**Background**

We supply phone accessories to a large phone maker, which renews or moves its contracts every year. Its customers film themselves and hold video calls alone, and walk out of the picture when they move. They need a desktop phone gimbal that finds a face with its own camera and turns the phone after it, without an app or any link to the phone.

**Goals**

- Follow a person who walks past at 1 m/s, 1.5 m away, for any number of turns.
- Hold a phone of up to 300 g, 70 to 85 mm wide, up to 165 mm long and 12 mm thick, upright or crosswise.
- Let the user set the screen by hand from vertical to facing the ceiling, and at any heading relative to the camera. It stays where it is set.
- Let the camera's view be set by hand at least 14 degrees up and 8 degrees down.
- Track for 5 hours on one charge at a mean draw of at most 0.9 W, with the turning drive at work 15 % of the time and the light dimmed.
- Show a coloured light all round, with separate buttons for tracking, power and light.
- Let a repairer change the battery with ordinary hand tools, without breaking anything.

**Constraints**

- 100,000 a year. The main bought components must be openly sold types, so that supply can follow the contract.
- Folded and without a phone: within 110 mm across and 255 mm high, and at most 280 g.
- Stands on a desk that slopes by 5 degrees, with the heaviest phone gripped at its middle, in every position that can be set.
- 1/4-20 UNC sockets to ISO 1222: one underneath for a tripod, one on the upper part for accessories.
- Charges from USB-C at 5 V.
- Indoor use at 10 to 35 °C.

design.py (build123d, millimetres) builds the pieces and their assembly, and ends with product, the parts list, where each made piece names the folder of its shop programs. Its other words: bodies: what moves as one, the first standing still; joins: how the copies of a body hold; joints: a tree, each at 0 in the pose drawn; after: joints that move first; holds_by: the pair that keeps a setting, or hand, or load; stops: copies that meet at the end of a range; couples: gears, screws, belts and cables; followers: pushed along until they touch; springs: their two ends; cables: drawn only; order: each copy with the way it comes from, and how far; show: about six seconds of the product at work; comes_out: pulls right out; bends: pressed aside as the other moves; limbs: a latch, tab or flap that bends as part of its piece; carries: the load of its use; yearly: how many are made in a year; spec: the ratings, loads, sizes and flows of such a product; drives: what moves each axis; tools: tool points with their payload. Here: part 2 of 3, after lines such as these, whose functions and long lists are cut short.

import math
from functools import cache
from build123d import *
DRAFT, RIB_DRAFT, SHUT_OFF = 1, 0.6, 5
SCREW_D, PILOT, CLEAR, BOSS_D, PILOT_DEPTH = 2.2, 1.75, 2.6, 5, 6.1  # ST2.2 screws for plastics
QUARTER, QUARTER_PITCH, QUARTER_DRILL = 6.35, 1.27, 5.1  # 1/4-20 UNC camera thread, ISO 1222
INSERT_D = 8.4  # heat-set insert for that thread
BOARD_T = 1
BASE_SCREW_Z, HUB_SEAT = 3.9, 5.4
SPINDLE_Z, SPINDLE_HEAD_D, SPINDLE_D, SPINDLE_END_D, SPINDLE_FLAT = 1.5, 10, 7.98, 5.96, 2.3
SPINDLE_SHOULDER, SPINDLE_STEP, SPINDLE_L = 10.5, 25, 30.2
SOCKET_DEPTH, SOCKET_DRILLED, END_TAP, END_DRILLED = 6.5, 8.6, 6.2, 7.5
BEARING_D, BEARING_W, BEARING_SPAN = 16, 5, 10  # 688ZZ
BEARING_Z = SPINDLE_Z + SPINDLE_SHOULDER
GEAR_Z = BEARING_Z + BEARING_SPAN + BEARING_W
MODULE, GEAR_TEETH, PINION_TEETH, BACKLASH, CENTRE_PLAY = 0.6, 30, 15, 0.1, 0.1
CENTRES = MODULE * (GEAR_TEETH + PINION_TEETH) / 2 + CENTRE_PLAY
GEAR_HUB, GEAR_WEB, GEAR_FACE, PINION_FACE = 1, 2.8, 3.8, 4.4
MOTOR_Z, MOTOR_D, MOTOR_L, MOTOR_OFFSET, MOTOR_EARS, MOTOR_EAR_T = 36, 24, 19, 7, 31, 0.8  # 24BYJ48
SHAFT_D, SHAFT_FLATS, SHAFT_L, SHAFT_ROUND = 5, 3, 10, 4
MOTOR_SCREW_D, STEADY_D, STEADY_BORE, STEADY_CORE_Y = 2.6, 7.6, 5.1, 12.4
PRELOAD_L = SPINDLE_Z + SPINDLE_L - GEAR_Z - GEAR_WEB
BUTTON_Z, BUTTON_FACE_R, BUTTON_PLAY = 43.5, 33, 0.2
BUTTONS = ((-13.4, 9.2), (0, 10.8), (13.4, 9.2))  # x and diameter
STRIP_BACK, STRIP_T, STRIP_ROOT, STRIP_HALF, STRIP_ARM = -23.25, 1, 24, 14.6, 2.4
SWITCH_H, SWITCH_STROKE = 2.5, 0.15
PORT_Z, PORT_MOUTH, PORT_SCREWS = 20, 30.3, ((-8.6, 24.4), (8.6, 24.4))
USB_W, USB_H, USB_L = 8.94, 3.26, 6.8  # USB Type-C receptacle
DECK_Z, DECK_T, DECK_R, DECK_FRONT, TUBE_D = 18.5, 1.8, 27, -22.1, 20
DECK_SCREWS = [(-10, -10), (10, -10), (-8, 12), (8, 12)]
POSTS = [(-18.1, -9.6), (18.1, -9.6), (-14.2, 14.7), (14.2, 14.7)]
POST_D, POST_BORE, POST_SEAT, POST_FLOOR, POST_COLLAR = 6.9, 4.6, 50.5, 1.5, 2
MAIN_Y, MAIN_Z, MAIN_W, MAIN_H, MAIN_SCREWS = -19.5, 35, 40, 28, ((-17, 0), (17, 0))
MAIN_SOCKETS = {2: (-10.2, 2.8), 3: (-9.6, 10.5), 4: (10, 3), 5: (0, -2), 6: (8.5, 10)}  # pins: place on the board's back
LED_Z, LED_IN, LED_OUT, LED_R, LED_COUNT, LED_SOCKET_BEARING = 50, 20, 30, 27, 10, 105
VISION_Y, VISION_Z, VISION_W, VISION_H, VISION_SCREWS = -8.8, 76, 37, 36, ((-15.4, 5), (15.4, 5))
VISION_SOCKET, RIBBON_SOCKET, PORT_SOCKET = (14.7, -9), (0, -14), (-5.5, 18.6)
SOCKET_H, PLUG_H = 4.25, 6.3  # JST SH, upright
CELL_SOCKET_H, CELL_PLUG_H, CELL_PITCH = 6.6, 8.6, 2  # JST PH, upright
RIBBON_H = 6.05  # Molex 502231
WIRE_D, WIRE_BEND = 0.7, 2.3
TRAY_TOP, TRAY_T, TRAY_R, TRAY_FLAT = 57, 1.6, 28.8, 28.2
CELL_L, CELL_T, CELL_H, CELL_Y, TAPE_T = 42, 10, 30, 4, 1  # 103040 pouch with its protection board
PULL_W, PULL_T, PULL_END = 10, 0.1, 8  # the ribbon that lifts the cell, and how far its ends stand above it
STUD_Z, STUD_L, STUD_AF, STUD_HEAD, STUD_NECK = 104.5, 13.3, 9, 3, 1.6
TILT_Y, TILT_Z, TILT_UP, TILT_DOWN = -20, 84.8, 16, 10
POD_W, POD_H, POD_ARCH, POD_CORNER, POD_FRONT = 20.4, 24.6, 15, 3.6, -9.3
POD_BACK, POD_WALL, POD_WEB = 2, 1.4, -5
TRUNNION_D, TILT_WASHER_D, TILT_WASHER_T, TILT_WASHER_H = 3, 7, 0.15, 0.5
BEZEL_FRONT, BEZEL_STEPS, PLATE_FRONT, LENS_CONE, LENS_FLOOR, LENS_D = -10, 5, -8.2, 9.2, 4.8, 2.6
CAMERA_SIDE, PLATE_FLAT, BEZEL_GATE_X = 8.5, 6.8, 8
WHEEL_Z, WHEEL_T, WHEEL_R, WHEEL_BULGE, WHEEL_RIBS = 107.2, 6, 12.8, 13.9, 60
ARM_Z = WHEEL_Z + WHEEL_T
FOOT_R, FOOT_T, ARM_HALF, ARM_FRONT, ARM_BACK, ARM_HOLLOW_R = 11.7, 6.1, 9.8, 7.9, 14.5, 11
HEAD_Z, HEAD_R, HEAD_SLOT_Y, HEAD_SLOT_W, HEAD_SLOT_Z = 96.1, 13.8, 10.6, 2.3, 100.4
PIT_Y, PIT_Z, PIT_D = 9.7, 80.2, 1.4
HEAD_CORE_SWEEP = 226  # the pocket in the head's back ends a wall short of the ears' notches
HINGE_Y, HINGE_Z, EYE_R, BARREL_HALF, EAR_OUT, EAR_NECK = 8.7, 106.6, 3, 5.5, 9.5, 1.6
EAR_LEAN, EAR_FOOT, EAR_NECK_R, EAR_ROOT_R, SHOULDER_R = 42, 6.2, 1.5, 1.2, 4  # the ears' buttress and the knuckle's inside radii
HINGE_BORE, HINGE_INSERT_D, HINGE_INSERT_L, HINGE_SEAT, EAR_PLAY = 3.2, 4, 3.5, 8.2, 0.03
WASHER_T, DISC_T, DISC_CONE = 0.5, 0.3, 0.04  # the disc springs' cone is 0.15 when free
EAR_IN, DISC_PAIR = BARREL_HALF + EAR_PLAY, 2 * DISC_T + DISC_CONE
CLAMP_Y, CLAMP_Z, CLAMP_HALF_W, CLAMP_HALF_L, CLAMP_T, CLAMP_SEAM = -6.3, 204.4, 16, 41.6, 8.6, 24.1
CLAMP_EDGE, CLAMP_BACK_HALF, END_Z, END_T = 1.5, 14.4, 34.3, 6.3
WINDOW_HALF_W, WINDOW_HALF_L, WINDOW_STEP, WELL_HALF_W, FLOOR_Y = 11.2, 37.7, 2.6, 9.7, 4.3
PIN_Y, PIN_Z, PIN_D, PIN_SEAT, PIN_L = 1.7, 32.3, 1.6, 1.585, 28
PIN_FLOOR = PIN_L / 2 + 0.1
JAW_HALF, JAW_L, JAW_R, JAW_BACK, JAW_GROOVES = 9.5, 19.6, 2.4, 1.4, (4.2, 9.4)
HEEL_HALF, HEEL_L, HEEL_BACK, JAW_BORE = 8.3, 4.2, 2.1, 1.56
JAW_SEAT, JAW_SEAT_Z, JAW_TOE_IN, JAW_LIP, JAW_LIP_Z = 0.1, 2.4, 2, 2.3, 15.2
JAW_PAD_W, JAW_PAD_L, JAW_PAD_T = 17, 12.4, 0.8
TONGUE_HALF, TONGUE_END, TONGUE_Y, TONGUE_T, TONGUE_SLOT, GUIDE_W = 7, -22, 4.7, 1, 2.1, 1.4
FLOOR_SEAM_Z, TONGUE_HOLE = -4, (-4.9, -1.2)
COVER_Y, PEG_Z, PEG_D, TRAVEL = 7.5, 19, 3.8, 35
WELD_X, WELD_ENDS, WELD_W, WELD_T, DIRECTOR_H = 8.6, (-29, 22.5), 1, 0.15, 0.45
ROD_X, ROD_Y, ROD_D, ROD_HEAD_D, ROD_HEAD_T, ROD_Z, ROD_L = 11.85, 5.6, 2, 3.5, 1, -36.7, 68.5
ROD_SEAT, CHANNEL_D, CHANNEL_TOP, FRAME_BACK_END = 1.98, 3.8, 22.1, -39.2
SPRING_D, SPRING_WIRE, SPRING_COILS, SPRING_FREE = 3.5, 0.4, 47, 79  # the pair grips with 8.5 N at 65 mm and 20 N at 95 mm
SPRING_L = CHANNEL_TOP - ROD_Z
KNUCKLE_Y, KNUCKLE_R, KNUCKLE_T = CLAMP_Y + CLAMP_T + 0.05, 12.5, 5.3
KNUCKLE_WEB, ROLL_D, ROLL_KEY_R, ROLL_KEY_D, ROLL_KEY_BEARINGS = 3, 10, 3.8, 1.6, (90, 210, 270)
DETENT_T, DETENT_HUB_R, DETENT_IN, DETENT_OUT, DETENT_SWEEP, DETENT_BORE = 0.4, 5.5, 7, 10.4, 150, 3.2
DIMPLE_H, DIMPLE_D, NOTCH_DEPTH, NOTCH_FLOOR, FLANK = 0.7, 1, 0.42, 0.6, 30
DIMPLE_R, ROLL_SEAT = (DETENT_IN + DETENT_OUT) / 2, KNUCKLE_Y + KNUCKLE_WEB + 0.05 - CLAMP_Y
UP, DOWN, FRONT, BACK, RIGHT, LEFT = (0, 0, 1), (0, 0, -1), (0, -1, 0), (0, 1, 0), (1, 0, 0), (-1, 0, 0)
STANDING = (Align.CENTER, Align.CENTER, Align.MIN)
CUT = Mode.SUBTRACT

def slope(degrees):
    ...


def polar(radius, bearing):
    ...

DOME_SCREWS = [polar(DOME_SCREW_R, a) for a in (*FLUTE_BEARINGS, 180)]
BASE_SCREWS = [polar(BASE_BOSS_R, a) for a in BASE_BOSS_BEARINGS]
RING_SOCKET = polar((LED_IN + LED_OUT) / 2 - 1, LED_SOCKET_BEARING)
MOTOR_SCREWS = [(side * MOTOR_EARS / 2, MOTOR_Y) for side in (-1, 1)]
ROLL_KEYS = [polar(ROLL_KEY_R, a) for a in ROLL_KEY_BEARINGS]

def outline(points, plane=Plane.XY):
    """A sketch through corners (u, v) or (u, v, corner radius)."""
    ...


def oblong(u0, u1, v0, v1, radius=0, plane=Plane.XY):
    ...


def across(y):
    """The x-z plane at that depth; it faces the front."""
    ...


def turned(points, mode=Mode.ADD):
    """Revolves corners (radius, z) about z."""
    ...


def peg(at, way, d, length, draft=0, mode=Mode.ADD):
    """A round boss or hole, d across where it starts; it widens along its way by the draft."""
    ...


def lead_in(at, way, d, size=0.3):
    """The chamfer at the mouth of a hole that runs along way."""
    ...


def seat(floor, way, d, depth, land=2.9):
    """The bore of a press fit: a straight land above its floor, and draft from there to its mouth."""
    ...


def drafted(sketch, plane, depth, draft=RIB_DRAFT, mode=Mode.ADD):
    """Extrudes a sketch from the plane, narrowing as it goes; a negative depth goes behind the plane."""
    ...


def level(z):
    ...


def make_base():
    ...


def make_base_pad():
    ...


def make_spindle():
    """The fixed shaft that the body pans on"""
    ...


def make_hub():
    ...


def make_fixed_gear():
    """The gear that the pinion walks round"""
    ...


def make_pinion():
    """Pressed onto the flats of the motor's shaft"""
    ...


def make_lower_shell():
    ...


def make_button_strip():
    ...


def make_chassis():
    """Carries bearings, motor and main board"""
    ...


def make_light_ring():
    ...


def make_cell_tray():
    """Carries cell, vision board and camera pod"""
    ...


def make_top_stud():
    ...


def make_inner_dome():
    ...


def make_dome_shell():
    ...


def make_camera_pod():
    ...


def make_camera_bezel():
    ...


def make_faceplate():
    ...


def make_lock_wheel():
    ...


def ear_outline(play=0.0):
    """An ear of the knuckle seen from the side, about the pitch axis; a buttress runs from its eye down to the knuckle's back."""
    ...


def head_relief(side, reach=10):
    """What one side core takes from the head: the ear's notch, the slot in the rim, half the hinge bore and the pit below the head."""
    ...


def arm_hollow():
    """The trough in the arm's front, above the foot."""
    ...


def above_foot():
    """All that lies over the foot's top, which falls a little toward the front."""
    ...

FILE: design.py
def make_arm():
    depth = ARM_BACK - ARM_FRONT
    with BuildSketch() as face:
        with Locations((0, HEAD_Z)):
            Circle(HEAD_R)
        add(oblong(-ARM_HALF, ARM_HALF, -5, HEAD_Z))
        fillet([v for v in face.vertices() if HEAD_Z - HEAD_R < v.Y < HEAD_Z - 1], 8)
    with BuildPart() as bar:
        drafted(face.sketch, across(ARM_FRONT), -depth, DRAFT)
        fillet(bar.faces().sort_by(Axis.Y)[-1].edges().filter_by(lambda e: e.center().Z > 0), 1.2)
        # Gussets into the foot, and the rounded heel
        extrude(outline([(ARM_FRONT - 3, FOOT_T - 1), (ARM_FRONT + 1, FOOT_T - 1), (ARM_FRONT + 1, FOOT_T + 3), (ARM_FRONT, FOOT_T + 3), (ARM_FRONT, FOOT_T + 0.05, 2.6), (ARM_FRONT - 3, FOOT_T)], Plane.YZ), ARM_HALF - 0.1, both=True)
        extrude(outline([(0, 0.8), (ARM_BACK + 0.02, 1, 4.5), (ARM_BACK + 0.02, 130), (0, 130)], Plane.YZ), 20, both=True, mode=Mode.INTERSECT)
        add(arm_hollow(), mode=CUT)
    with BuildPart() as foot:
        with BuildSketch(level(0.9)) as plan:
            Circle(FOOT_R)
            add(oblong(-ARM_HALF + 0.1, ARM_HALF - 0.1, 0, ARM_BACK - 4.4))
            fillet([v for v in plan.vertices() if 5 < v.Y < ARM_FRONT and abs(v.X) > 9], 8)
        extrude(amount=FOOT_T)
        peg((0, 0, 0), UP, 2 * FOOT_R, 0.9)
        add(above_foot(), mode=CUT)
    with BuildPart() as arm:
        add(bar.part)
        add(foot.part)
        peg((-BARREL_HALF, HINGE_Y, HINGE_Z), RIGHT, 2 * EYE_R, 2 * BARREL_HALF)
        for side in (-1, 1):
            add(head_relief(side), mode=CUT)
        # Seats of the two inserts, and the coring of foot, bar and head
        peg((0, 0, 0), UP, INSERT_D, FOOT_T - 1.1, mode=CUT)
        turned([(6.6, 0), (9.6, 0), (9.5, FOOT_T - 2.2, 0.5), (6.7, FOOT_T - 2.2, 0.5)], CUT)
        seat((0, ARM_FRONT, HEAD_Z), BACK, INSERT_D, depth)
        for x in (-5.8, 5.8):
            drafted(oblong(x - 1.4, x + 1.4, FOOT_T + 2, HEAD_Z - HEAD_R + 1, 1.2), across(ARM_BACK), 2, 3, CUT)
        drafted(oblong(-7.4, 7.4, HEAD_Z - HEAD_R - 1.6, HEAD_Z - HEAD_R + 1.7, 1.2), across(ARM_BACK), 4, DRAFT, CUT)
        with BuildSketch(mode=Mode.PRIVATE) as pocket:
            SlotArc(CenterArc((0, HEAD_Z), 8.6, 270 - HEAD_CORE_SWEEP / 2, HEAD_CORE_SWEEP, mode=Mode.PRIVATE), 3.6)
        drafted(pocket.sketch, across(ARM_BACK), depth - 2.4, DRAFT, CUT)
    return arm.part


def make_knuckle():
    axis_y, axis_z = HINGE_Y - KNUCKLE_Y, ARM_Z + HINGE_Z - CLAMP_Z
    mouth_half, notch_half = NOTCH_FLOOR / 2 + NOTCH_DEPTH / slope(FLANK), NOTCH_FLOOR / 2
    notch = [(-mouth_half, KNUCKLE_WEB), (-notch_half, KNUCKLE_WEB - NOTCH_DEPTH), (notch_half, KNUCKLE_WEB - NOTCH_DEPTH), (mouth_half, KNUCKLE_WEB)]
    with BuildSketch() as face:
        Circle(KNUCKLE_R)
        add(oblong(-EAR_OUT, EAR_OUT, 0, KNUCKLE_R))
        add(oblong(-15, 15, axis_z - 3.6, 20), mode=CUT)
        fillet([v for v in face.vertices() if 1 < v.Y < axis_z - EAR_FOOT], SHOULDER_R)
    with BuildPart() as knuckle:
        drafted(face.sketch, across(KNUCKLE_T), KNUCKLE_T, DRAFT)
        # The ears bear straight on the arm's barrel; the left one is thinner, so that it gives and leaves room for the disc springs
        for side, outer in ((-1, HINGE_SEAT), (1, EAR_OUT)):
            extrude(Plane.YZ.offset(side * EAR_IN) * Pos(axis_y, axis_z) * ear_outline(), side * (outer - EAR_IN))
        # Lead-in for the barrel, the hinge bore and the seat of its insert
        lead = [(-EAR_IN, axis_y + EYE_R - 0.8), (EAR_IN, axis_y + EYE_R - 0.8), (EAR_IN + 0.4, axis_y + EYE_R), (-EAR_IN - 0.4, axis_y + EYE_R)]
        extrude(outline(lead, level(axis_z)), EYE_R, both=True, mode=CUT)
        peg((-EAR_OUT, axis_y, axis_z), RIGHT, HINGE_BORE, 2 * EAR_OUT, mode=CUT)
        peg((EAR_OUT, axis_y, axis_z), LEFT, HINGE_INSERT_D, EAR_OUT, mode=CUT)
        # Well of the detent spring with four notches, and the roll bearing
        peg((0, KNUCKLE_WEB, 0), BACK, 2 * DETENT_OUT + 0.6, KNUCKLE_T - KNUCKLE_WEB, DRAFT, CUT)
        peg((0, 0, 0), BACK, ROLL_D + 0.2, KNUCKLE_WEB, mode=CUT)
        lead_in((0, 0, 0), BACK, ROLL_D + 0.2)
        for turn in range(0, 360, 90):
            extrude(Rot(Y=turn) * outline(notch, level(DIMPLE_R)), 1.5, both=True, mode=CUT)
    return knuckle.part


def make_detent_spring():
    """A ring of spring steel on two spokes. Its two dimples click into the knuckle every quarter turn; they stand 0.35 deeper than the notches let them"""
    with BuildPart() as spring:
        with BuildSketch():
            Circle(DETENT_OUT)
            for middle in (90, 270):
                SlotArc(CenterArc((0, 0), (DETENT_HUB_R + DETENT_IN) / 2, middle - DETENT_SWEEP / 2, DETENT_SWEEP, mode=Mode.PRIVATE), DETENT_IN - DETENT_HUB_R, mode=CUT)
            Circle(DETENT_BORE / 2, mode=CUT)
            # The keys are spaced unevenly, so that it goes on one way only
            with Locations(*ROLL_KEYS):
                Circle(ROLL_KEY_D / 2 + 0.05, mode=CUT)
        extrude(amount=DETENT_T)
        for y in (-DIMPLE_R, DIMPLE_R):
            peg((0, y, DETENT_T), UP, DIMPLE_D + 2 * DIMPLE_H, DIMPLE_H, -45)
            peg((0, y, 0), UP, DIMPLE_D + 2 * DIMPLE_H, DIMPLE_H, -45, CUT)
    return spring.part


# ---------------------------------------------------------------- clamp
def clamp_well():
    """The stepped window that the jaws fold into."""
    with BuildPart() as well:
        drafted(oblong(-WINDOW_HALF_W, WINDOW_HALF_W, -WINDOW_HALF_L - 0.1, WINDOW_HALF_L + 0.1, 1.2), across(0), -WINDOW_STEP, DRAFT)
        drafted(oblong(-WINDOW_HALF_W - 0.4, WINDOW_HALF_W + 0.4, -WINDOW_HALF_L - 0.5, WINDOW_HALF_L + 0.5, 1.6), across(0), -0.5, 45)
        drafted(oblong(-WELL_HALF_W - 0.05, WELL_HALF_W + 0.05, -WINDOW_HALF_L, WINDOW_HALF_L, 0.5), across(WINDOW_STEP), WINDOW_STEP - FLOOR_Y, DRAFT)
    return well.part


def pin_hole(end, reach=3):
    """Blind on the right; the wider mouth on the left stiffens its core pin"""
    with BuildPart() as hole:
        peg((PIN_FLOOR, PIN_Y, end * PIN_Z), LEFT, PIN_SEAT, 2 * PIN_FLOOR)
        peg((-PIN_FLOOR, PIN_Y + 0.35, end * PIN_Z), LEFT, 2.4, reach)
    return hole.part


def clamp_part(end, back_end):
    """The clamp from its seam to one end (-1 the lower, 1 the upper), with window, heel opening and pin hole."""
    seam, tip = CLAMP_SEAM, end * CLAMP_HALF_L
    lean = (CLAMP_T - CLAMP_EDGE) * slope(RIB_DRAFT)
    with BuildPart() as block:
        drafted(outline([(-CLAMP_HALF_W, end * END_Z), (CLAMP_HALF_W, end * END_Z), (CLAMP_HALF_W, tip, 2), (-CLAMP_HALF_W, tip, 2)]), across(CLAMP_EDGE), CLAMP_EDGE - END_T, DRAFT)
        chamfer(block.faces().sort_by(Axis.Y)[-1].edges().filter_by(lambda e: abs(e.center().Z) > END_Z + 1), 0.8)
    with BuildPart() as part:
        extrude(oblong(-CLAMP_HALF_W, CLAMP_HALF_W, -CLAMP_HALF_L, CLAMP_HALF_L, 2, across(CLAMP_EDGE)), CLAMP_EDGE)
        fillet(part.faces().sort_by(Axis.Y)[0].edges(), 1.1)
        extrude(oblong(-20, 20, seam, -end * 50, plane=across(0)), 5, both=True, mode=CUT)
        # The sides lean in toward the back; the end block stays square
        loft([oblong(-CLAMP_HALF_W, CLAMP_HALF_W, seam, back_end, plane=across(CLAMP_EDGE)),
              oblong(-CLAMP_BACK_HALF, CLAMP_BACK_HALF, seam + end * lean, back_end - end * lean, plane=across(CLAMP_T))], ruled=True)
        add(block.part)
        add(clamp_well(), mode=CUT)
        # The jaw's heel swings through here and stops on the floor's edge
        spread = (CLAMP_T - FLOOR_Y) * slope(RIB_DRAFT)
        drafted(oblong(-HEEL_HALF - 0.3, HEEL_HALF + 0.3, end * (PIN_Z - HEEL_BACK - spread), end * WINDOW_HALF_L), across(CLAMP_T), CLAMP_T - FLOOR_Y, mode=CUT)
        add(pin_hole(end), mode=CUT)
    return part.part


def tongue_recess():
    return oblong(-TONGUE_HALF - 0.2, TONGUE_HALF + 0.2, TONGUE_END - 0.3, CLAMP_SEAM + 2, 1, across(FLOOR_Y))


def weld_beads(as_moulded=False):
    """The cover's two energy directors: sharp ridges as moulded, which the weld melts into the frame's flash traps"""
    half = WELD_W * WELD_T / DIRECTOR_H
    section = [(-half, 0), (0, -DIRECTOR_H), (half, 0)] if as_moulded else [(-WELD_W / 2, 0), (-WELD_W / 2, -WELD_T), (WELD_W / 2, -WELD_T), (WELD_W / 2, 0)]
    with BuildPart() as beads:
        for x in (-WELD_X, WELD_X):
            extrude(outline([(x + u, COVER_Y + v) for u, v in section], level(WELD_ENDS[0])), WELD_ENDS[1] - WELD_ENDS[0])
    return beads.part


def floor_seam(y, half):
    """The line across the window's floor."""
    return oblong(-half, half, FLOOR_SEAM_Z - 0.25, FLOOR_SEAM_Z + 0.25, plane=across(y))


def make_clamp_frame():
    with BuildPart() as frame:
        add(clamp_part(-1, FRAME_BACK_END))
        split(bisect_by=across(COVER_Y), keep=Keep.TOP)
        extrude(tongue_recess(), FLOOR_Y - TONGUE_Y - TONGUE_T - 0.1, mode=CUT)
        for y, half in ((FLOOR_Y, WELL_HALF_W - 0.3), (TONGUE_Y + TONGUE_T + 0.1, TONGUE_HALF)):
            extrude(floor_seam(y, half), -0.2, mode=CUT)
        add(weld_beads(), mode=CUT)
        # Spring channels, roll boss with its three keys, and the stop peg's hole
        for x in (-ROD_X, ROD_X):
            for d, z0, z1 in ((CHANNEL_D, ROD_Z - ROD_HEAD_T - 0.1, CHANNEL_TOP), (ROD_D + 0.2, CHANNEL_TOP, CLAMP_SEAM)):
                peg((x, ROD_Y, z0), UP, d, z1 - z0, mode=CUT)
                extrude(oblong(x - d / 2, x + d / 2, ROD_Y, COVER_Y, plane=level(z0)), z1 - z0, mode=CUT)
        peg((0, ROLL_SEAT, 0), FRONT, ROLL_D, ROLL_SEAT - COVER_Y, RIB_DRAFT)
        chamfer(frame.faces().sort_by(Axis.Y)[-1].edges(), 0.25)
        for x, z in ROLL_KEYS:
            peg((x, ROLL_SEAT, z), BACK, ROLL_KEY_D, 1, -3)
        peg((0, ROLL_SEAT, 0), FRONT, 4, 5.1, mode=CUT)
        peg((0, FLOOR_Y, PEG_Z), BACK, PEG_D + 0.2, COVER_Y - FLOOR_Y, mode=CUT)
    return frame.part


def clamp_cover(as_moulded):
    """Shuts the spring channels from behind"""
    with BuildPart() as cover:
        add(clamp_part(-1, FRAME_BACK_END))
        split(bisect_by=across(COVER_Y), keep=Keep.BOTTOM)
        peg((0, COVER_Y, 0), BACK, ROLL_D + 0.2, CLAMP_T, mode=CUT)
        # The peg ends the slider's travel; two tabs shut the rods' slots
        peg((0, COVER_Y, PEG_Z), FRONT, PEG_D, COVER_Y - TONGUE_Y + 0.1)
        for x in (-ROD_X, ROD_X):
            extrude(oblong(x - ROD_D / 2, x + ROD_D / 2, CHANNEL_TOP + 0.1, CLAMP_SEAM - 0.2, plane=across(COVER_Y)), COVER_Y - ROD_Y - ROD_D / 2 - 0.1)
        add(weld_beads(as_moulded))
    return cover.part


def make_clamp_cover():
    return clamp_cover(as_moulded=False)


def make_clamp_slider():
    slot_end = PEG_Z - PEG_D / 2 - TRAVEL
    with BuildPart() as slider:
        add(clamp_part(1, END_Z + 0.5))
        # Slotted tongue with two raised guides
        extrude(oblong(-TONGUE_HALF, TONGUE_HALF, TONGUE_END, CLAMP_SEAM + 2, 1, across(TONGUE_Y)), -TONGUE_T)
        extrude(floor_seam(TONGUE_Y, TONGUE_HALF), -0.2, mode=CUT)
        peg((TONGUE_HOLE[0], TONGUE_Y, TONGUE_HOLE[1]), BACK, PIT_D, TONGUE_T, mode=CUT)
        for side in (-1, 1):
            extrude(oblong(side * TONGUE_SLOT, side * (TONGUE_SLOT + GUIDE_W), TONGUE_END, CLAMP_SEAM + 2, plane=across(TONGUE_Y + TONGUE_T)), TONGUE_T + 0.6)
        extrude(oblong(-TONGUE_SLOT, TONGUE_SLOT, slot_end, PEG_Z + 3, TONGUE_SLOT - 0.2, across(FLOOR_Y)), -3, mode=CUT)
        # Cored back and the rods' seats
        drafted(oblong(-8, 8, CLAMP_SEAM + 1.5, PIN_Z - HEEL_BACK - 1.6, 0.8), across(CLAMP_T), 2.6, 2, CUT)
        for x in (-ROD_X, ROD_X):
            peg((x, ROD_Y, CLAMP_SEAM), UP, ROD_SEAT, ROD_Z + ROD_L - CLAMP_SEAM, mode=CUT)
            lead_in((x, ROD_Y, CLAMP_SEAM), UP, ROD_SEAT)
    return slider.part


def make_jaw():
    """About its pin, folded: the tip points along +z and the scooped face to the front."""
    scoop_r, scoop = 17, 1.9
    # The pad's seat leans in, which wedges the phone against the frame; beyond the pad a lip stands 1 mm proud of it
    seat_end = JAW_SEAT + (JAW_LIP_Z - JAW_SEAT_Z) * slope(JAW_TOE_IN)
    back = [(JAW_BACK, JAW_SEAT_Z - 0.8), (JAW_SEAT, JAW_SEAT_Z), (seat_end, JAW_LIP_Z), (JAW_LIP, JAW_LIP_Z + 0.6), (JAW_LIP, JAW_L - 1), (JAW_BACK, JAW_L)]
    with BuildPart() as jaw:
        with BuildSketch(Plane.YZ):
            add(outline([(-JAW_R, -JAW_R, JAW_R - 0.05), (0.5, -JAW_R), (JAW_BACK, -JAW_R + 0.5), *back, (-JAW_R, JAW_L, 0.6)]))
        extrude(amount=JAW_HALF, both=True)
        fillet(jaw.edges().filter_by(lambda e: abs(e.center().X) > 9 and e.center().Y < 0 and e.center().Z < JAW_L - 0.05), 0.5)
        extrude(oblong(0.3, HEEL_BACK, -HEEL_L, 0.5, 0.2, Plane.YZ), HEEL_HALF, both=True)
        with Locations((0, -JAW_R - scoop_r + scoop, JAW_L + 0.4)):
            Sphere(scoop_r, mode=CUT)
        for z in JAW_GROOVES:
            extrude(oblong(-7.2, 7.2, z - 0.45, z + 0.45, plane=across(-JAW_R)), -0.4, mode=CUT)
        # The bore is tight on its coiled spring pin, which brakes the jaw and leaves no play
        peg((-JAW_HALF, 0, 0), RIGHT, JAW_BORE, 2 * JAW_HALF, mode=CUT)
        for way in (LEFT, RIGHT):
            lead_in(Vector(way) * -JAW_HALF, way, JAW_BORE, 0.2)
    return jaw.part


def make_jaw_pad():
    with BuildPart() as pad:
        extrude(oblong(-JAW_PAD_W / 2, JAW_PAD_W / 2, -JAW_PAD_L / 2, JAW_PAD_L / 2, 1.5), JAW_PAD_T)
    return pad.part


def make_guide_rod():
    with BuildPart() as rod:
        turned([(0, -ROD_HEAD_T), (ROD_HEAD_D / 2, -ROD_HEAD_T, 0.2), (ROD_HEAD_D / 2, 0), (ROD_D / 2, 0), (ROD_D / 2, ROD_L - 0.3), (ROD_D / 2 - 0.15, ROD_L), (0, ROD_L)])
    return rod.part


def ring(bore, outside, thickness):
    with BuildPart() as part:
        Cylinder(outside / 2, thickness, align=STANDING)
        Cylinder(bore / 2, thickness, align=STANDING, mode=CUT)
    return part.part


def make_clamp_spring():
    return ring(SPRING_D - 2 * SPRING_WIRE, SPRING_D, SPRING_L)


# ---------------------------------------------------------------- boards and tape
PORT_BOARD = [(-9, 15.6, 1), (9, 15.6, 1), (9, 20, 1), (12, 20, 1), (12, 26.6, 1), (5.2, 29.05), (-5.2, 29.05), (-12, 26.6, 1), (-12, 20, 1), (-9, 20, 1)]
BOARD_HOLE, LED_NOTCH = 2.4, 4.2


def board(sketch, holes):
    with BuildPart() as part:
        extrude(sketch, BOARD_T)
        for x, y in holes:
            peg((x, y, 0), UP, BOARD_HOLE, BOARD_T, mode=CUT)
    return part.part


def make_main_board():
    return board(oblong(-MAIN_W / 2, MAIN_W / 2, -MAIN_H / 2, MAIN_H / 2, 1.5), MAIN_SCREWS)


def make_vision_board():
    return board(oblong(-VISION_W / 2, VISION_W / 2, -VISION_H / 2, VISION_H / 2, 2), VISION_SCREWS)


def make_port_board():
    return board(outline(PORT_BOARD), PORT_SCREWS)


def make_led_board():
    with BuildSketch() as sketch:
        Circle(LED_OUT)
        Circle(LED_IN, mode=CUT)
        with Locations(*POSTS):
            Circle(LED_NOTCH, mode=CUT)
    return board(sketch.sketch, DOME_SCREWS)


def make_cell_tape():
    with BuildPart() as tape:
        extrude(oblong(-CELL_L / 2 + 2, CELL_L / 2 - 2, -CELL_T / 2 + 1, CELL_T / 2 - 1, 1), TAPE_T)
        # The cell presses its pull ribbon into the foam
        extrude(oblong(-PULL_W / 2 - 0.1, PULL_W / 2 + 0.1, -CELL_T / 2, CELL_T / 2, plane=level(TAPE_T - PULL_T)), TAPE_T, mode=CUT)
    return tape.part


# ---------------------------------------------------------------- bought parts
def cross_recess(top, width):
    for turn in (0, 90):
        extrude(outline([(-width / 2, top), (width / 2, top), (width / 6, top - width / 2), (-width / 6, top - width / 2)], Plane.XZ).rotate(Axis.Z, turn), width / 9, both=True, mode=CUT)


@cache
def make_tapping_screw(d, length):
    head_r, head_h = 0.95 * d, 0.83 * d
    with BuildPart() as screw:
        turned([(0, -length), (0.2, -length), (d / 2, 0.8 * d - length), (d / 2, 0), (head_r, 0), (head_r, 0.58 * head_h), (0.64 * d, head_h), (0, head_h)])
        cross_recess(head_h, 1.05 * d)
    return screw.part


def make_end_screw():
    with BuildPart() as screw:
        turned([(0, -6), (1.15, -6), (1.5, -5.65), (1.5, 0), (2.8, 0), (2.8, 1.1), (1.6, 2.4), (0, 2.4)])
        cross_recess(2.4, 3)
    return screw.part


def make_button_screw(length):
    with BuildPart() as screw:
        turned([(0, -length), (1.15, -length), (1.5, 0.35 - length), (1.5, 0), (2.85, 0), (2.85, 0.3), (2.6, 0.66), (1.2, 1.65), (0, 1.65)])
        with BuildSketch(level(1.65)):
            RegularPolygon(1, 6, major_radius=False)
        extrude(amount=-1.1, mode=CUT)
    return screw.part


def make_hinge_insert():
    """Its flange stands on z = 0."""
    with BuildPart() as insert:
        turned([(1.5, WASHER_T), (EYE_R, WASHER_T), (EYE_R, 0), (HINGE_INSERT_D / 2, 0), (HINGE_INSERT_D / 2, -HINGE_INSERT_L), (1.5, -HINGE_INSERT_L)])
    return insert.part


def make_disc_spring():
    """As fitted; its inner rim stands on z = 0."""
    with BuildPart() as disc:
        turned([(HINGE_BORE / 2, 0), (EYE_R, DISC_CONE), (EYE_R, DISC_CONE + DISC_T), (HINGE_BORE / 2, DISC_T)])
    return disc.part


def make_tilt_washer():
    """As fitted: its two tips, toward +x and -x, stand on z = 0."""
    radius, camber = TILT_WASHER_D / 2, TILT_WASHER_H - TILT_WASHER_T
    with BuildPart() as washer:
        with BuildSketch(Plane.XZ):
            with BuildLine():
                for z in (0, TILT_WASHER_T):
                    ThreePointArc((-radius, z), (0, z + camber), (radius, z))
                for x in (-radius, radius):
                    Line((x, 0), (x, TILT_WASHER_T))
            make_face()
        extrude(amount=radius + 1, both=True)
        add(ring(TRUNNION_D - 0.04, TILT_WASHER_D - 0.1, 1), mode=Mode.INTERSECT)
    return washer.part


def make_jaw_pin():
    with BuildPart() as pin:
        Cylinder(PIN_D / 2, PIN_L, align=STANDING)
        chamfer(pin.edges().filter_by(GeomType.CIRCLE), 0.15)
    return pin.part


def make_insert(thread_d, length):
    with BuildPart() as insert:
        peg((0, 0, 0), DOWN, thread_d + 1, length)
        peg((0, 0, 0), DOWN, thread_d, length, mode=CUT)
    return insert.part


def make_outer_ring():
    with BuildPart() as outer:
        add(ring(10.8, BEARING_D, BEARING_W))
        chamfer(outer.edges().filter_by(GeomType.CIRCLE).group_by(SortBy.RADIUS)[-1], 0.3)
    return outer.part


def make_motor():
    """About its output shaft, which points down from the mounting face."""
    with BuildPart() as motor:
        peg((0, -MOTOR_OFFSET, 0), UP, MOTOR_D, MOTOR_L)
        chamfer(motor.edges().group_by(Axis.Z)[-1], 0.6)
        with BuildSketch():
            with Locations((0, -MOTOR_OFFSET)):
                SlotCenterToCenter(MOTOR_EARS, 7)
                with GridLocations(MOTOR_EARS, 1, 2, 1):
                    Circle(1.6, mode=CUT)
        extrude(amount=MOTOR_EAR_T)
        extrude(oblong(-7.3, 7.3, -MOTOR_OFFSET - 15, -MOTOR_OFFSET, 1, level(1.5)), 16)
        peg((0, 0, 0), DOWN, 9, 1.5)
        peg((0, 0, -1.5), UP, SHAFT_D + 0.1, 5, mode=CUT)
    return motor.part


def make_motor_shaft():
    with BuildPart() as shaft:
        peg((0, 0, -SHAFT_L), UP, SHAFT_D, SHAFT_L + 3.4)
        for side in (-1, 1):
            extrude(oblong(side * SHAFT_FLATS / 2, side * SHAFT_D, -SHAFT_D, SHAFT_D, plane=level(-SHAFT_L)), SHAFT_L - SHAFT_ROUND, mode=CUT)
    return shaft.part


def make_cell():
    with BuildPart() as cell:
        Box(CELL_L, CELL_T, CELL_H, align=STANDING)
        fillet(cell.edges().filter_by(Axis.X), 2.5)
    return cell.part


def make_pull_ribbon():
    """Runs under the cell, whose bottom is at z = 0, and up past it in front and behind."""
    half, top = CELL_T / 2 + 0.1, CELL_H + PULL_END
    out = half + PULL_T
    with BuildPart() as ribbon:
        extrude(outline([(-out, -PULL_T, 2.5), (out, -PULL_T, 2.5), (out, top), (-out, top)], Plane.YZ), PULL_W / 2, both=True)
        extrude(outline([(-half, 0, 2.5 - PULL_T), (half, 0, 2.5 - PULL_T), (half, top + 1), (-half, top + 1)], Plane.YZ), PULL_W / 2 + 1, both=True, mode=CUT)
    return ribbon.part


def make_camera():
    with BuildPart() as camera:
        half = CAMERA_SIDE / 2
        extrude(oblong(-half, half, -half, half, 0.3, across(POD_WEB + 1.2)), -4)
        peg((0, POD_WEB + 1.2, 0), FRONT, 7, 1.1)
        peg((0, POD_WEB + 0.1, 0), FRONT, LENS_D - 0.3, 1.1)
        fillet(camera.edges().group_by(Axis.Y)[0], 0.5)
    return camera.part


@cache
def make_socket(pins):
    with BuildPart() as socket:
        Box(pins + 2, 2.9, SOCKET_H, align=STANDING)
        extrude(plug_outline(pins, -0.02, level(1.3)), SOCKET_H, mode=CUT)
    return socket.part


def plug_outline(pins, play, plane):
    """The keyed section of a plug."""
    half = pins / 2 + 0.4 + play
    return outline([(-half, -0.9 - play), (half, -0.9 - play), (half, 0.3), (half - 0.5, 0.9 + play), (-half + 0.5, 0.9 + play), (-half, 0.3)], plane)


@cache
def make_plug(pins):
    with BuildPart() as plug:
        extrude(plug_outline(pins, 0, level(1.3)), SOCKET_H - 1.3)
        extrude(oblong(-pins / 2 - 1.4, pins / 2 + 1.4, -1.3, 1.3, 0.3, level(SOCKET_H)), PLUG_H - SOCKET_H)
    return plug.part


def cell_plug_outline(play, plane):
    """The section of the cell's plug, with its key."""
    half, key = 1.5 * CELL_PITCH + 0.4 + play, 1.2 + play
    return outline([(-half, -1.6 - play), (-key, -1.6 - play), (-key, -2 - play), (key, -2 - play), (key, -1.6 - play), (half, -1.6 - play), (half, 1.6 + play), (-half, 1.6 + play)], plane)


def make_cell_socket():
    with BuildPart() as socket:
        Box(9.95, 5, CELL_SOCKET_H, align=STANDING)
        extrude(cell_plug_outline(-0.02, level(1.8)), CELL_SOCKET_H, mode=CUT)
    return socket.part


def make_cell_plug():
    with BuildPart() as plug:
        extrude(cell_plug_outline(0, level(1.8)), CELL_SOCKET_H - 1.8)
        extrude(oblong(-3.9, 3.9, -2.25, 2.25, 0.3, level(CELL_SOCKET_H)), CELL_PLUG_H - CELL_SOCKET_H)
    return plug.part


def make_ribbon_socket():
    with BuildPart() as socket:
        Box(15.3, 4.3, RIBBON_H, align=STANDING)
        extrude(oblong(-6.3, 6.3, -0.3, 0.3, plane=level(2)), 4, mode=CUT)
    return socket.part


def make_usb_socket():
    """Its mouth is at y = 0 and faces +y."""
    with BuildPart() as socket:
        extrude(oblong(-USB_W / 2, USB_W / 2, 0, USB_H, 1.3, across(0)), USB_L)
        extrude(oblong(-4.17, 4.17, 0.35, USB_H - 0.35, 1.2, across(0)), 6.2, mode=CUT)
        extrude(oblong(-3.35, 3.35, USB_H / 2 - 0.35, USB_H / 2 + 0.35, plane=across(-1.7)), 4.6)
    return socket.part


def make_switch():
    with BuildPart() as switch:
        Box(4.2, 3.2, 1.5, align=STANDING)
        peg((0, 0, 1 - SWITCH_STROKE), UP, 2.1, 1, mode=CUT)
    return switch.part


def make_switch_plunger():
    with BuildPart() as plunger:
        peg((0, 0, 1), UP, 2, SWITCH_H - 1)
    return plunger.part


# ---------------------------------------------------------------- places
MAIN = Plane.XZ.location * Pos(0, MAIN_Z, -MAIN_Y)
VISION = Plane.XZ.location * Pos(0, VISION_Z, -VISION_Y)
POD = Pos(0, TILT_Y, TILT_Z)
ARM = Pos(0, 0, ARM_Z)
HINGE = Pos(0, HINGE_Y, ARM_Z + HINGE_Z)
CLAMP = Pos(0, CLAMP_Y, CLAMP_Z)
JAWS = [CLAMP * Rot(Y=turn) * Pos(0, PIN_Y, -PIN_Z) for turn in (0, 180)]
SWITCHES = [MAIN * Pos(x, BUTTON_Z - MAIN_Z, BOARD_T) for x, _ in BUTTONS]
FLIP = Rot(Y=180)
# Along the hinge screw, from the left ear outward: a washer, two pairs of nested disc springs rim to rim, and the head
STACK = HINGE * Pos(-HINGE_SEAT, 0, 0) * Rot(Y=-90)
DISCS = [STACK * Pos(0, 0, WASHER_T + DISC_PAIR) * turn * Pos(0, 0, k * DISC_T - DISC_PAIR) for turn, nest in ((Location(), (0, 1)), (FLIP, (1, 0))) for k in nest]
# Each lead has its own pin count: port 2, cell 3, LED ring 4, motor 5, vision board 6
AT_MAIN = {pins: MAIN * Pos(*at) * FLIP for pins, at in MAIN_SOCKETS.items()}
AT_PORT = Pos(*PORT_SOCKET, PORT_Z + BOARD_T)
AT_RING = Pos(*RING_SOCKET, LED_Z) * Rot(Z=LED_SOCKET_BEARING) * FLIP
AT_VISION = VISION * Pos(*VISION_SOCKET, BOARD_T) * Rot(Z=90)

if __name__ == "__main__":
    short_screw, long_screw, motor_screw = make_tapping_screw(SCREW_D, 6.5), make_tapping_screw(SCREW_D, 13), make_tapping_screw(MOTOR_SCREW_D, 6.5)
    inner_ring, outer_ring, jaw, jaw_pad, jaw_pin = ring(8, 10.6, BEARING_W), make_outer_ring(), make_jaw(), make_jaw_pad(), make_jaw_pin()
    rod, spring, switch, plunger = make_guide_rod(), make_clamp_spring(), make_switch(), make_switch_plunger()
    tilt_washer, disc_spring, long_insert = make_tilt_washer(), make_disc_spring(), ring(QUARTER, INSERT_D, 6)
    assembly = Compound(children=[
        Location() * make_base(),  # Base-1
        Location() * make_base_pad(),  # Base pad-1
        Location() * make_hub(),  # Hub-1
        Pos(0, 0, SPINDLE_Z) * make_spindle(),  # Spindle-1
        *[Pos(x, y, BASE_SCREW_Z) * FLIP * short_screw for x, y in BASE_SCREWS],  # Base screw
        *[Pos(0, 0, BEARING_Z + z) * inner_ring for z in (0, BEARING_SPAN)],  # Bearing inner ring
        *[Pos(0, 0, BEARING_Z + z) * outer_ring for z in (0, BEARING_SPAN)],  # Bearing outer ring
        Pos(0, 0, GEAR_Z) * make_fixed_gear(),  # Fixed gear-1
        Pos(0, 0, GEAR_Z + GEAR_WEB) * ring(7.4, 9.6, PRELOAD_L),  # Wave washer-1
        Pos(0, 0, SPINDLE_Z + SPINDLE_L) * ring(3.2, 10, 0.8),  # End washer-1
        Pos(0, 0, SPINDLE_Z + SPINDLE_L + 0.8) * make_end_screw(),  # End screw-1
        Location() * make_lower_shell(),  # Lower shell-1
        Location() * make_button_strip(),  # Button strip-1
        Location() * make_chassis(),  # Chassis-1
        *[Pos(x, y, DECK_Z + DECK_T) * short_screw for x, y in DECK_SCREWS],  # Chassis screw
        Pos(0, CENTRES, MOTOR_Z) * make_motor(),  # Pan motor-1
        Pos(0, CENTRES, MOTOR_Z) * make_motor_shaft(),  # Motor shaft-1
        Pos(0, CENTRES, MOTOR_Z - SHAFT_ROUND - PINION_FACE) * make_pinion(),  # Pinion-1
        *[Pos(x, y, MOTOR_Z + MOTOR_EAR_T) * motor_screw for x, y in MOTOR_SCREWS],  # Motor screw
        MAIN * make_main_board(),  # Main board-1
        *[MAIN * Pos(x, y, BOARD_T) * short_screw for x, y in MAIN_SCREWS],  # Board screw
        *[place * switch for place in SWITCHES],  # Switch
        *[place * plunger for place in SWITCHES],  # Switch plunger
        Pos(0, 0, PORT_Z) * make_port_board(),  # Port board-1
        Pos(0, PORT_MOUTH, PORT_Z + BOARD_T) * make_usb_socket(),  # USB socket-1
        *[Pos(x, y, PORT_Z + BOARD_T) * short_screw for x, y in PORT_SCREWS],  # Board screw
        *[place * make_socket(2) for place in (AT_MAIN[2], AT_PORT)],  # Port socket
        *[place * make_plug(2) for place in (AT_MAIN[2], AT_PORT)],  # Port plug
        AT_MAIN[3] * make_cell_socket(),  # Cell socket-1

        AT_MAIN[3] * make_cell_plug(),  # Cell plug-1
        *[place * make_socket(4) for place in (AT_MAIN[4], AT_RING)],  # Ring socket
        *[place * make_plug(4) for place in (AT_MAIN[4], AT_RING)],  # Ring plug
        AT_MAIN[5] * make_socket(5),  # Motor socket-1
        AT_MAIN[5] * make_plug(5),  # Motor plug-1
        *[place * make_socket(6) for place in (AT_MAIN[6], AT_VISION)],  # Vision socket
        *[place * make_plug(6) for place in (AT_MAIN[6], AT_VISION)],  # Vision plug
        Pos(0, 0, LED_Z) * make_led_board(),  # LED board-1
        Location() * make_light_ring(),  # Light ring-1
        Location() * make_cell_tray(),  # Cell tray-1
        *[Pos(x, y, POST_SEAT - POST_FLOOR) * FLIP * short_screw for x, y in POSTS],  # Body screw
        Pos(0, CELL_Y, TRAY_TOP) * make_cell_tape(),  # Cell tape-1
        Pos(0, CELL_Y, TRAY_TOP + TAPE_T) * make_pull_ribbon(),  # Pull ribbon-1
        Pos(0, CELL_Y, TRAY_TOP + TAPE_T) * make_cell(),  # Cell-1
        VISION * make_vision_board(),  # Vision board-1
        VISION * Pos(*RIBBON_SOCKET, BOARD_T) * make_ribbon_socket(),  # Ribbon socket-1
        *[VISION * Pos(x, y, BOARD_T) * short_screw for x, y in VISION_SCREWS],  # Board screw
        POD * make_camera_pod(),  # Camera pod-1
        POD * make_camera_bezel(),  # Camera bezel-1
        POD * make_faceplate(),  # Faceplate-1
        POD * make_camera(),  # Camera-1
        *[POD * Rot(Y=turn) * Pos(0, 0, POD_W / 2) * tilt_washer for turn in (-90, 90)],  # Tilt washer
        Location() * make_inner_dome(),  # Inner dome-1
        Pos(0, 0, STUD_Z) * make_top_stud(),  # Top stud-1
        Location() * make_dome_shell(),  # Dome shell-1
        *[Pos(x, y, LED_Z) * FLIP * long_screw for x, y in DOME_SCREWS],  # Dome screw
        Pos(0, 0, WHEEL_Z) * make_lock_wheel(),  # Lock wheel-1
        Pos(0, 0, WHEEL_Z) * long_insert,  # Wheel insert-1
        ARM * make_arm(),  # Arm-1
        ARM * ring(QUARTER, INSERT_D, 4.8),  # Foot insert-1
        ARM * Pos(0, ARM_BACK, HEAD_Z) * Rot(X=90) * long_insert,  # Accessory nut-1
        STACK * ring(HINGE_BORE, 2 * EYE_R, WASHER_T),  # Hinge washer-1
        *[place * disc_spring for place in DISCS],  # Disc spring
        STACK * Pos(0, 0, WASHER_T + 2 * DISC_PAIR) * make_button_screw(20),  # Hinge screw-1
        HINGE * Pos(EAR_OUT, 0, 0) * Rot(Y=90) * make_hinge_insert(),  # Hinge insert-1
        Pos(0, KNUCKLE_Y, CLAMP_Z) * make_knuckle(),  # Knuckle-1
        CLAMP * Pos(0, ROLL_SEAT + DETENT_T, 0) * Rot(X=90) * make_detent_spring(),  # Detent spring-1
        CLAMP * Pos(0, ROLL_SEAT + DETENT_T, 0) * Rot(X=-90) * make_button_screw(5),  # Roll screw-1
        CLAMP * Pos(0, ROLL_SEAT, 0) * Rot(X=-90) * make_insert(3, 4),  # Roll insert-1
        CLAMP * make_clamp_frame(),  # Clamp frame-1
        CLAMP * make_clamp_cover(),  # Clamp cover-1
        CLAMP * make_clamp_slider(),  # Clamp slider-1
        *[CLAMP * Pos(x, ROD_Y, ROD_Z) * rod for x in (-ROD_X, ROD_X)],  # Guide rod
        *[CLAMP * Pos(x, ROD_Y, ROD_Z) * spring for x in (-ROD_X, ROD_X)],  # Clamp spring
        *[place * jaw for place in JAWS],  # Jaw
        *[place * Pos(0, JAW_SEAT, JAW_SEAT_Z) * Rot(X=-90 - JAW_TOE_IN) * Pos(0, -JAW_PAD_L / 2 - 0.2, 0) * jaw_pad for place in JAWS],  # Jaw pad
        *[place * Pos(-PIN_L / 2, 0, 0) * Rot(Y=90) * jaw_pin for place in JAWS],  # Jaw pin
    ])


def made(name, material, finish="#1c1c1e plastic", **more):
    return {name: {"folder": name.lower().replace(" ", "_"), "material": material, "finish": finish, **more}}


def bought(name, sold_as, material=None, finish=None, grams=None, **more):
    known = {"material": material, "finish": finish, "grams": grams}
    return {name: {"bought": sold_as, **{k: v for k, v in known.items() if v}, **more}}


def thread(male, d, pitch, z0, z1):
    return {"male": male, "d": d, "pitch": pitch, "from": [0, 0, z0], "to": [0, 0, z1]}


def copies(name, count, first=1):
    return [f"{name}-{k}" for k in range(first, first + count)]


def put(what, way=None, travel=None, **more):
    step = {"put": [what] if isinstance(what, str) else what, **more}
    return {**step, "from": list(way), "travel": travel} if way else step


def wire(corners):
    """The points of a wire that runs straight from corner to corner, and bends round each."""
    ways = [(after - at).normalized() for at, after in zip(corners, corners[1:])]
    points = [(corners[0], ways[0])]
    for at, way_in, way_out in zip(corners[1:], ways, ways[1:]):
        reach = WIRE_BEND * slope(way_in.get_angle(way_out) / 2)
        points += [(at - way_in * reach, way_in), (at + way_out * reach, way_out)]
    return [["body", list(place), list(way)] for place, way in (*points, (corners[-1], ways[-1]))]


def lead(colours, *corners):
    """One wire of each colour, from pin 1 on. A corner is a place, and the step from wire to wire there."""
    return [{"d": WIRE_D, "finish": f"{colour} plastic", "through": wire([Vector(place) + Vector(step) * (k - (len(colours) - 1) / 2) for place, step in corners])}
            for k, colour in enumerate(colours)]


def mouth(place, height=PLUG_H):
    return tuple((place * Pos(0, 0, height)).position)


LEADS = {"Port": 2, "Cell": 3, "Ring": 4, "Motor": 5, "Vision": 6}
RING_PINS = polar(1, LED_SOCKET_BEARING - 90)  # from pin to pin of the LED board's socket
BUTTON_NAMES = ("tracking", "power", "light")
BUTTON_PRESS = math.degrees((MAIN_Y - BOARD_T - SWITCH_H - STRIP_BACK + SWITCH_STROKE) / (BUTTON_Z - STRIP_ROOT))
MOTOR = "24BYJ48 geared stepper motor 5 V 0.2 A, 64:1, pull-in torque 0.03 Nm, 0.016 Nm at 14 rpm"
SWITCH = "tactile switch PTS810 4.2 x 3.2, 16 V 50 mA, 1.6 N"
PAN_RATIO = GEAR_TEETH / PINION_TEETH

product = {
    "name": "Desktop face-tracking phone gimbal, one driven pan axis",
    "yearly": 100000,
    "pieces": {
        **made("Base", "ABS"), **made("Base pad", "rubber EPDM", "black rubber"), **made("Hub", "ABS"),
        **made("Spindle", "brass C360", "brass", threads=[thread(False, QUARTER, QUARTER_PITCH, 0, SOCKET_DEPTH), thread(False, 3, 0.5, SPINDLE_L, SPINDLE_L - END_TAP)]),
        **made("Fixed gear", "acetal (POM)", "white plastic"), **made("Pinion", "PA6", "#e6dfc8 plastic"),
        **made("Lower shell", "ABS"), **made("Button strip", "ABS"), **made("Chassis", "ABS"),
        **made("Light ring", "PC", "#b4b6c0 plastic"), **made("Cell tray", "ABS"), **made("Inner dome", "ABS"), **made("Dome shell", "ABS"),
        **made("Top stud", "cold-heading steel C10C", "nickel", threads=[thread(True, QUARTER, QUARTER_PITCH, STUD_NECK, STUD_L)]),
        **made("Camera pod", "ABS"), **made("Camera bezel", "ABS"), **made("Faceplate", "acrylic"),
        **made("Lock wheel", "ABS"), **made("Arm", "PC-ABS"), **made("Knuckle", "PC-ABS"), **made("Detent spring", "steel C45", "blackened steel", flexible=True),
        **made("Clamp frame", "ABS"), **made("Clamp cover", "ABS", set=True), **made("Clamp slider", "ABS"), **made("Jaw", "ABS"), **made("Jaw pad", "rubber EPDM", "black rubber"),
        **made("Guide rod", "cold-heading steel C10C", "nickel"), **made("Clamp spring", "spring steel", "steel"), **made("Cell tape", "foam", "dark grey plastic"),
        **made("Main board", "FR4", "green"), **made("Vision board", "FR4", "black"), **made("Port board", "FR4", "green"), **made("LED board", "FR4", "white"),
        **bought("Pan motor", MOTOR, "steel", "zinc steel", 27), **bought("Motor shaft", MOTOR, "brass", "brass", 2),
        **bought("Cell", "lithium polymer cell 103040, 3.7 V 1.2 Ah, with protection circuit and thermistor", "aluminium", "aluminium", 23),
        **bought("Pull ribbon", "polyester film ribbon 10 x 0.1, cut to 84", "plastic", "white plastic", 0.12),
        **bought("Camera", "OV2640 camera module, 2 megapixels, 105 degree lens, 24-way ribbon, 0.15 W", "plastic", "#182238 plastic", 1),
        **bought("Bearing inner ring", "BEARING 688"), **bought("Bearing outer ring", "BEARING 688"),
        **bought("Wave washer", "crest-to-crest wave spring for bore 10 and shaft 7, free height 4, 18 N at 1.9", "spring steel", "steel", 0.15),
        **bought("End washer", "flat washer 3.2 x 10 x 0.8", "steel", "zinc steel", 0.45),
        **bought("End screw", "pan head screw ISO 7045 M3 x 6, cross recess, with locking patch", "steel", "zinc steel", 0.65, threads=[thread(True, 3, 0.5, 0, -6)]),
        **{name: {"bought": "TAPPING 2.2x6.5"} for name in ("Base screw", "Chassis screw", "Board screw", "Body screw")},
        **bought("Dome screw", "TAPPING 2.2x13"), **bought("Motor screw", "TAPPING 2.6x6.5"),
        **bought("Switch", SWITCH, "plastic", "steel", 0.05), **bought("Switch plunger", SWITCH, "plastic", "black plastic", 0.01),
        **bought("USB socket", "USB-C receptacle TYPE-C-31-M-17, 6 pins, 5 V 3 A", "stainless steel", "steel", 0.6),
        **bought("Ribbon socket", "FPC connector Molex 502231-2400, 24 ways at 0.5", "plastic", "white plastic", 0.4),
        **{f"{name} socket": {"bought": f"JST SH header BM0{pins}B-SRSS-TB, {pins} pins, 1 A", "material": "plastic", "finish": "#e6dfc8 plastic", "grams": 0.1} for name, pins in LEADS.items() if name != "Cell"},
        **{f"{name} plug": {"bought": f"JST SH keyed plug SHR-0{pins}V-S-B, {pins} wires, 1 A", "material": "plastic", "finish": "white plastic", "grams": 0.1} for name, pins in LEADS.items() if name != "Cell"},
        **bought("Cell socket", "JST PH header B3B-PH-SM4-TB, 3 pins, 2 A", "plastic", "#e6dfc8 plastic", 0.4), **bought("Cell plug", "JST PH keyed plug PHR-3, 3 wires, 2 A", "plastic", "white plastic", 0.2),
        **bought("Tilt washer", "curved spring washer 3 x 7 x 0.15, one wave, free height 0.8, 8 N at 0.5", "stainless spring steel 301", "steel", 0.04),
        **{name: {"bought": f"knurled brass heat-set insert 1/4-20 UNC x {length}", "material": "brass", "finish": "brass", "grams": 0.2 * length, "threads": [thread(False, QUARTER, QUARTER_PITCH, 0, length)]}
           for name, length in (("Wheel insert", 6), ("Foot insert", 4.8), ("Accessory nut", 6))},
        **bought("Hinge screw", "button head screw ISO 7380 M3 x 20, with locking patch", "steel", "blackened steel", 1.3, threads=[thread(True, 3, 0.5, 0, -20)]),
        **bought("Hinge insert", "flanged knurled brass insert M3, 4 x 3.5, flange 6 x 0.5, black nickel", "brass", "blackened steel", 0.25, threads=[thread(False, 3, 0.5, WASHER_T, -HINGE_INSERT_L)]),
        **bought("Hinge washer", "small washer ISO 7092 3.2 x 6 x 0.5", "steel", "blackened steel", 0.08),
        **bought("Disc spring", "disc spring 6 x 3.2 x 0.3, free height 0.45, 119 N at 0.34", "spring steel", "blackened steel", 0.05),
        **bought("Roll screw", "button head screw ISO 7380 M3 x 5, with locking patch", "steel", "blackened steel", 0.45, threads=[thread(True, 3, 0.5, 0, -5)]),
        **bought("Roll insert", "INSERT M3x4"), **bought("Jaw pin", "coiled spring pin 1.6 x 28, light duty, free diameter 1.7", "spring steel", "blackened steel", 0.25),
    },
    "bodies": {
        "base": ["Base-1", "Base pad-1", "Hub-1", "Spindle-1", *copies("Base screw", 3), *copies("Bearing inner ring", 2), "Fixed gear-1", "Wave washer-1", "End washer-1", "End screw-1"],
        "body": ["Lower shell-1", "Button strip-1", "Chassis-1", *copies("Bearing outer ring", 2), *copies("Chassis screw", 4), "Pan motor-1", *copies("Motor screw", 2),
                 "Main board-1", "Port board-1", "LED board-1", "Vision board-1", *copies("Board screw", 6), *copies("Switch", 3), "USB socket-1", "Ribbon socket-1",
                 *[copy for name in LEADS for kind in ("socket", "plug") for copy in copies(f"{name} {kind}", 1 if name in ("Cell", "Motor") else 2)],
                 "Light ring-1", "Cell tray-1", *copies("Body screw", 4), "Cell tape-1", "Pull ribbon-1", "Cell-1", "Inner dome-1", "Top stud-1", "Dome shell-1", *copies("Dome screw", 3)],
        "pinion": ["Motor shaft-1", "Pinion-1"],
        **{f"{name} plunger": [f"Switch plunger-{k}"] for k, name in enumerate(BUTTON_NAMES, 1)},
        "pod": ["Camera pod-1", "Camera bezel-1", "Faceplate-1", "Camera-1", *copies("Tilt washer", 2)],
        "wheel": ["Lock wheel-1", "Wheel insert-1"],
        "arm": ["Arm-1", "Foot insert-1", "Accessory nut-1"],
        "knuckle": ["Knuckle-1", "Hinge screw-1", "Hinge insert-1", "Hinge washer-1", *copies("Disc spring", 4)],
        "clamp": ["Clamp frame-1", "Clamp cover-1", "Detent spring-1", "Roll screw-1", "Roll insert-1", "Jaw pin-1", *copies("Clamp spring", 2)],
        "slider": ["Clamp slider-1", *copies("Guide rod", 2), "Jaw pin-2"],
        "lower jaw": ["Jaw-1", "Jaw pad-1"],
        "upper jaw": ["Jaw-2", "Jaw pad-2"],
    },
    "joins": [
        ["Base pad-1", "Base-1", "glue"], ["Hub-1", "Spindle-1", "overmould"], ["Inner dome-1", "Top stud-1", "overmould"],
        # Moulded seats give a light press at best; the wave spring presses through the balls and holds both bearings on the tube's shoulder, and the steady keeps the pinion on its shaft
        *[[ring_copy, "Chassis-1", "press"] for ring_copy in copies("Bearing outer ring", 2)], ["Pinion-1", "Motor shaft-1", "press"],
        *[[switch_copy, "Main board-1", "solder"] for switch_copy in copies("Switch", 3)], *[[f"{name} socket-1", "Main board-1", "solder"] for name in LEADS],
        ["Port socket-2", "Port board-1", "solder"], ["USB socket-1", "Port board-1", "solder"], ["Ring socket-2", "LED board-1", "solder"],
        ["Vision socket-2", "Vision board-1", "solder"], ["Ribbon socket-1", "Vision board-1", "solder"],
        # The plugs hold by their friction locks, and pull out again
        *[[f"{name} plug-{k}", f"{name} socket-{k}", "press"] for name in LEADS for k in ((1,) if name in ("Cell", "Motor") else (1, 2))],
        ["Cell tape-1", "Cell tray-1", "glue"], ["Pull ribbon-1", "Cell tape-1", "glue"], ["Cell-1", "Cell tape-1", "glue"], ["Dome shell-1", "Inner dome-1", "snap"],
        ["Camera bezel-1", "Camera pod-1", "glue"], ["Faceplate-1", "Camera bezel-1", "glue"], ["Camera-1", "Camera pod-1", "glue"],
        *[[washer_copy, "Camera pod-1", "press"] for washer_copy in copies("Tilt washer", 2)],
        # The inserts go in hot, and the plastic flows into their knurls; they are drawn at the size of their holes
        ["Wheel insert-1", "Lock wheel-1", "press"], ["Foot insert-1", "Arm-1", "press"], ["Accessory nut-1", "Arm-1", "press"],
        ["Roll insert-1", "Clamp frame-1", "press"], ["Hinge insert-1", "Knuckle-1", "press"],
        # Welded by ultrasound along the cover's two energy directors
        ["Clamp cover-1", "Clamp frame-1", "weld"],
        # The rods hold by their knurls and the pins by their own spring; both are drawn plain
        *[[rod_copy, "Clamp slider-1", "press"] for rod_copy in copies("Guide rod", 2)],
        ["Jaw pin-1", "Clamp frame-1", "press"], ["Jaw pin-2", "Clamp slider-1", "press"], ["Jaw pad-1", "Jaw-1", "glue"], ["Jaw pad-2", "Jaw-2", "glue"],
    ],
    "joints": [
        {"name": "pan", "type": "hinge", "on": "base", "moves": "body", "at": [0, 0, BEARING_Z + (BEARING_SPAN + BEARING_W) / 2], "axis": UP},
        {"name": "pinion", "type": "hinge", "on": "body", "moves": "pinion", "at": [0, CENTRES, MOTOR_Z], "axis": UP},
        *[{"name": f"{name} switch", "type": "slide", "on": "body", "moves": f"{name} plunger", "at": [x, MAIN_Y - BOARD_T - 1.25, BUTTON_Z], "axis": BACK, "range": [0, SWITCH_STROKE]}
          for name, (x, _) in zip(BUTTON_NAMES, BUTTONS)],
        {"name": "camera tilt", "type": "hinge", "on": "body", "moves": "pod", "at": [0, TILT_Y, TILT_Z], "axis": LEFT, "range": [-TILT_DOWN, TILT_UP], "holds_by": ["Tilt washer-1", "Cell tray-1"]},
        {"name": "swivel", "type": "screw", "on": "body", "moves": "arm", "at": [0, 0, ARM_Z], "axis": UP, "pitch": QUARTER_PITCH, "range": [0, 1440], "comes_out": True, "holds_by": ["Lock wheel-1", "Arm-1"]},
        # One turn sets any heading; with the arm off, the wheel too screws right off the stud
        {"name": "lock wheel", "type": "screw", "on": "body", "moves": "wheel", "at": [0, 0, WHEEL_Z], "axis": UP, "pitch": QUARTER_PITCH, "range": [0, 360], "after": {"swivel": 400}},
        {"name": "pitch", "type": "hinge", "on": "arm", "moves": "knuckle", "at": [0, HINGE_Y, ARM_Z + HINGE_Z], "axis": LEFT, "range": [0, 180], "holds_by": ["Knuckle-1", "Arm-1"]},
        # Each dimple presses with 8.5 N in its notch and 16 N between (780 MPa in the ring): the clamp starts at 0.17 Nm, and rubs with 0.12 Nm.
        # A phone 165 mm long rolls past foot and wheel from 5 degrees of pitch on
        {"name": "roll", "type": "hinge", "on": "knuckle", "moves": "clamp", "at": [0, KNUCKLE_Y, CLAMP_Z], "axis": BACK, "holds_by": ["Detent spring-1", "Knuckle-1"]},
        {"name": "clamp slide", "type": "slide", "on": "clamp", "moves": "slider", "at": [0, CLAMP_Y + ROD_Y, CLAMP_Z + CLAMP_SEAM], "axis": UP, "range": [0, TRAVEL]},
        {"name": "lower jaw", "type": "hinge", "on": "clamp", "moves": "lower jaw", "at": [0, CLAMP_Y + PIN_Y, CLAMP_Z - PIN_Z], "axis": RIGHT, "range": [0, 90], "holds_by": ["Jaw pin-1", "Jaw-1"]},
        {"name": "upper jaw", "type": "hinge", "on": "slider", "moves": "upper jaw", "at": [0, CLAMP_Y + PIN_Y, CLAMP_Z + PIN_Z], "axis": LEFT, "range": [0, 90], "holds_by": ["Jaw pin-2", "Jaw-2"]},
    ],
    "stops": [
        {"joint": "camera tilt", "at": -TILT_DOWN, "between": ["Camera pod-1", "Cell tray-1"]},
        {"joint": "clamp slide", "at": 0, "between": ["Clamp slider-1", "Clamp frame-1"]}, {"joint": "clamp slide", "at": TRAVEL, "between": ["Clamp slider-1", "Clamp cover-1"]},
        {"joint": "lower jaw", "at": 90, "between": ["Jaw-1", "Clamp frame-1"]}, {"joint": "upper jaw", "at": 90, "between": ["Jaw-2", "Clamp slider-1"]},
    ],
    "couples": [{"follows": "pinion", "drive": "pan", "ratio": PAN_RATIO, "between": ["Pinion-1", "Fixed gear-1"]}],
    # The motor's torque at 14 rpm and at starting, through 2:1 at 92 %
    "drives": [{"joint": "pan", "by": ["Pan motor-1", "Motor shaft-1"], "rated": 0.029, "peak": 0.055, "speed": 42, "brake": False}],
    "tools": [{"on": "Clamp frame-1", "at": [0, CLAMP_Y - 4, CLAMP_Z], "payload_kg": 0.3}],
    "limbs": [{"name": f"{name} button", "of": "Button strip-1", "box": [[x - d / 2 - 0.5, -BUTTON_FACE_R - 1, STRIP_ROOT + 0.1], [x + d / 2 + 0.5, STRIP_BACK + 0.5, BUTTON_Z + d / 2 + 0.5]],
               "at": [x, STRIP_BACK - STRIP_T / 2, STRIP_ROOT], "axis": LEFT, "range": [0, BUTTON_PRESS]} for name, (x, d) in zip(BUTTON_NAMES, BUTTONS)],
    "followers": [{"joint": f"{name} switch", "between": [f"Switch plunger-{k}", f"{name} button"], "toward": -1} for k, name in enumerate(BUTTON_NAMES, 1)],
    "bends": [["Detent spring-1", "Knuckle-1"]],
    "springs": [{"copy": f"Clamp spring-{k}", "from": ["slider", [x, CLAMP_Y + ROD_Y, CLAMP_Z + ROD_Z]], "to": ["clamp", [x, CLAMP_Y + ROD_Y, CLAMP_Z + CHANNEL_TOP]]} for k, x in ((1, -ROD_X), (2, ROD_X))],
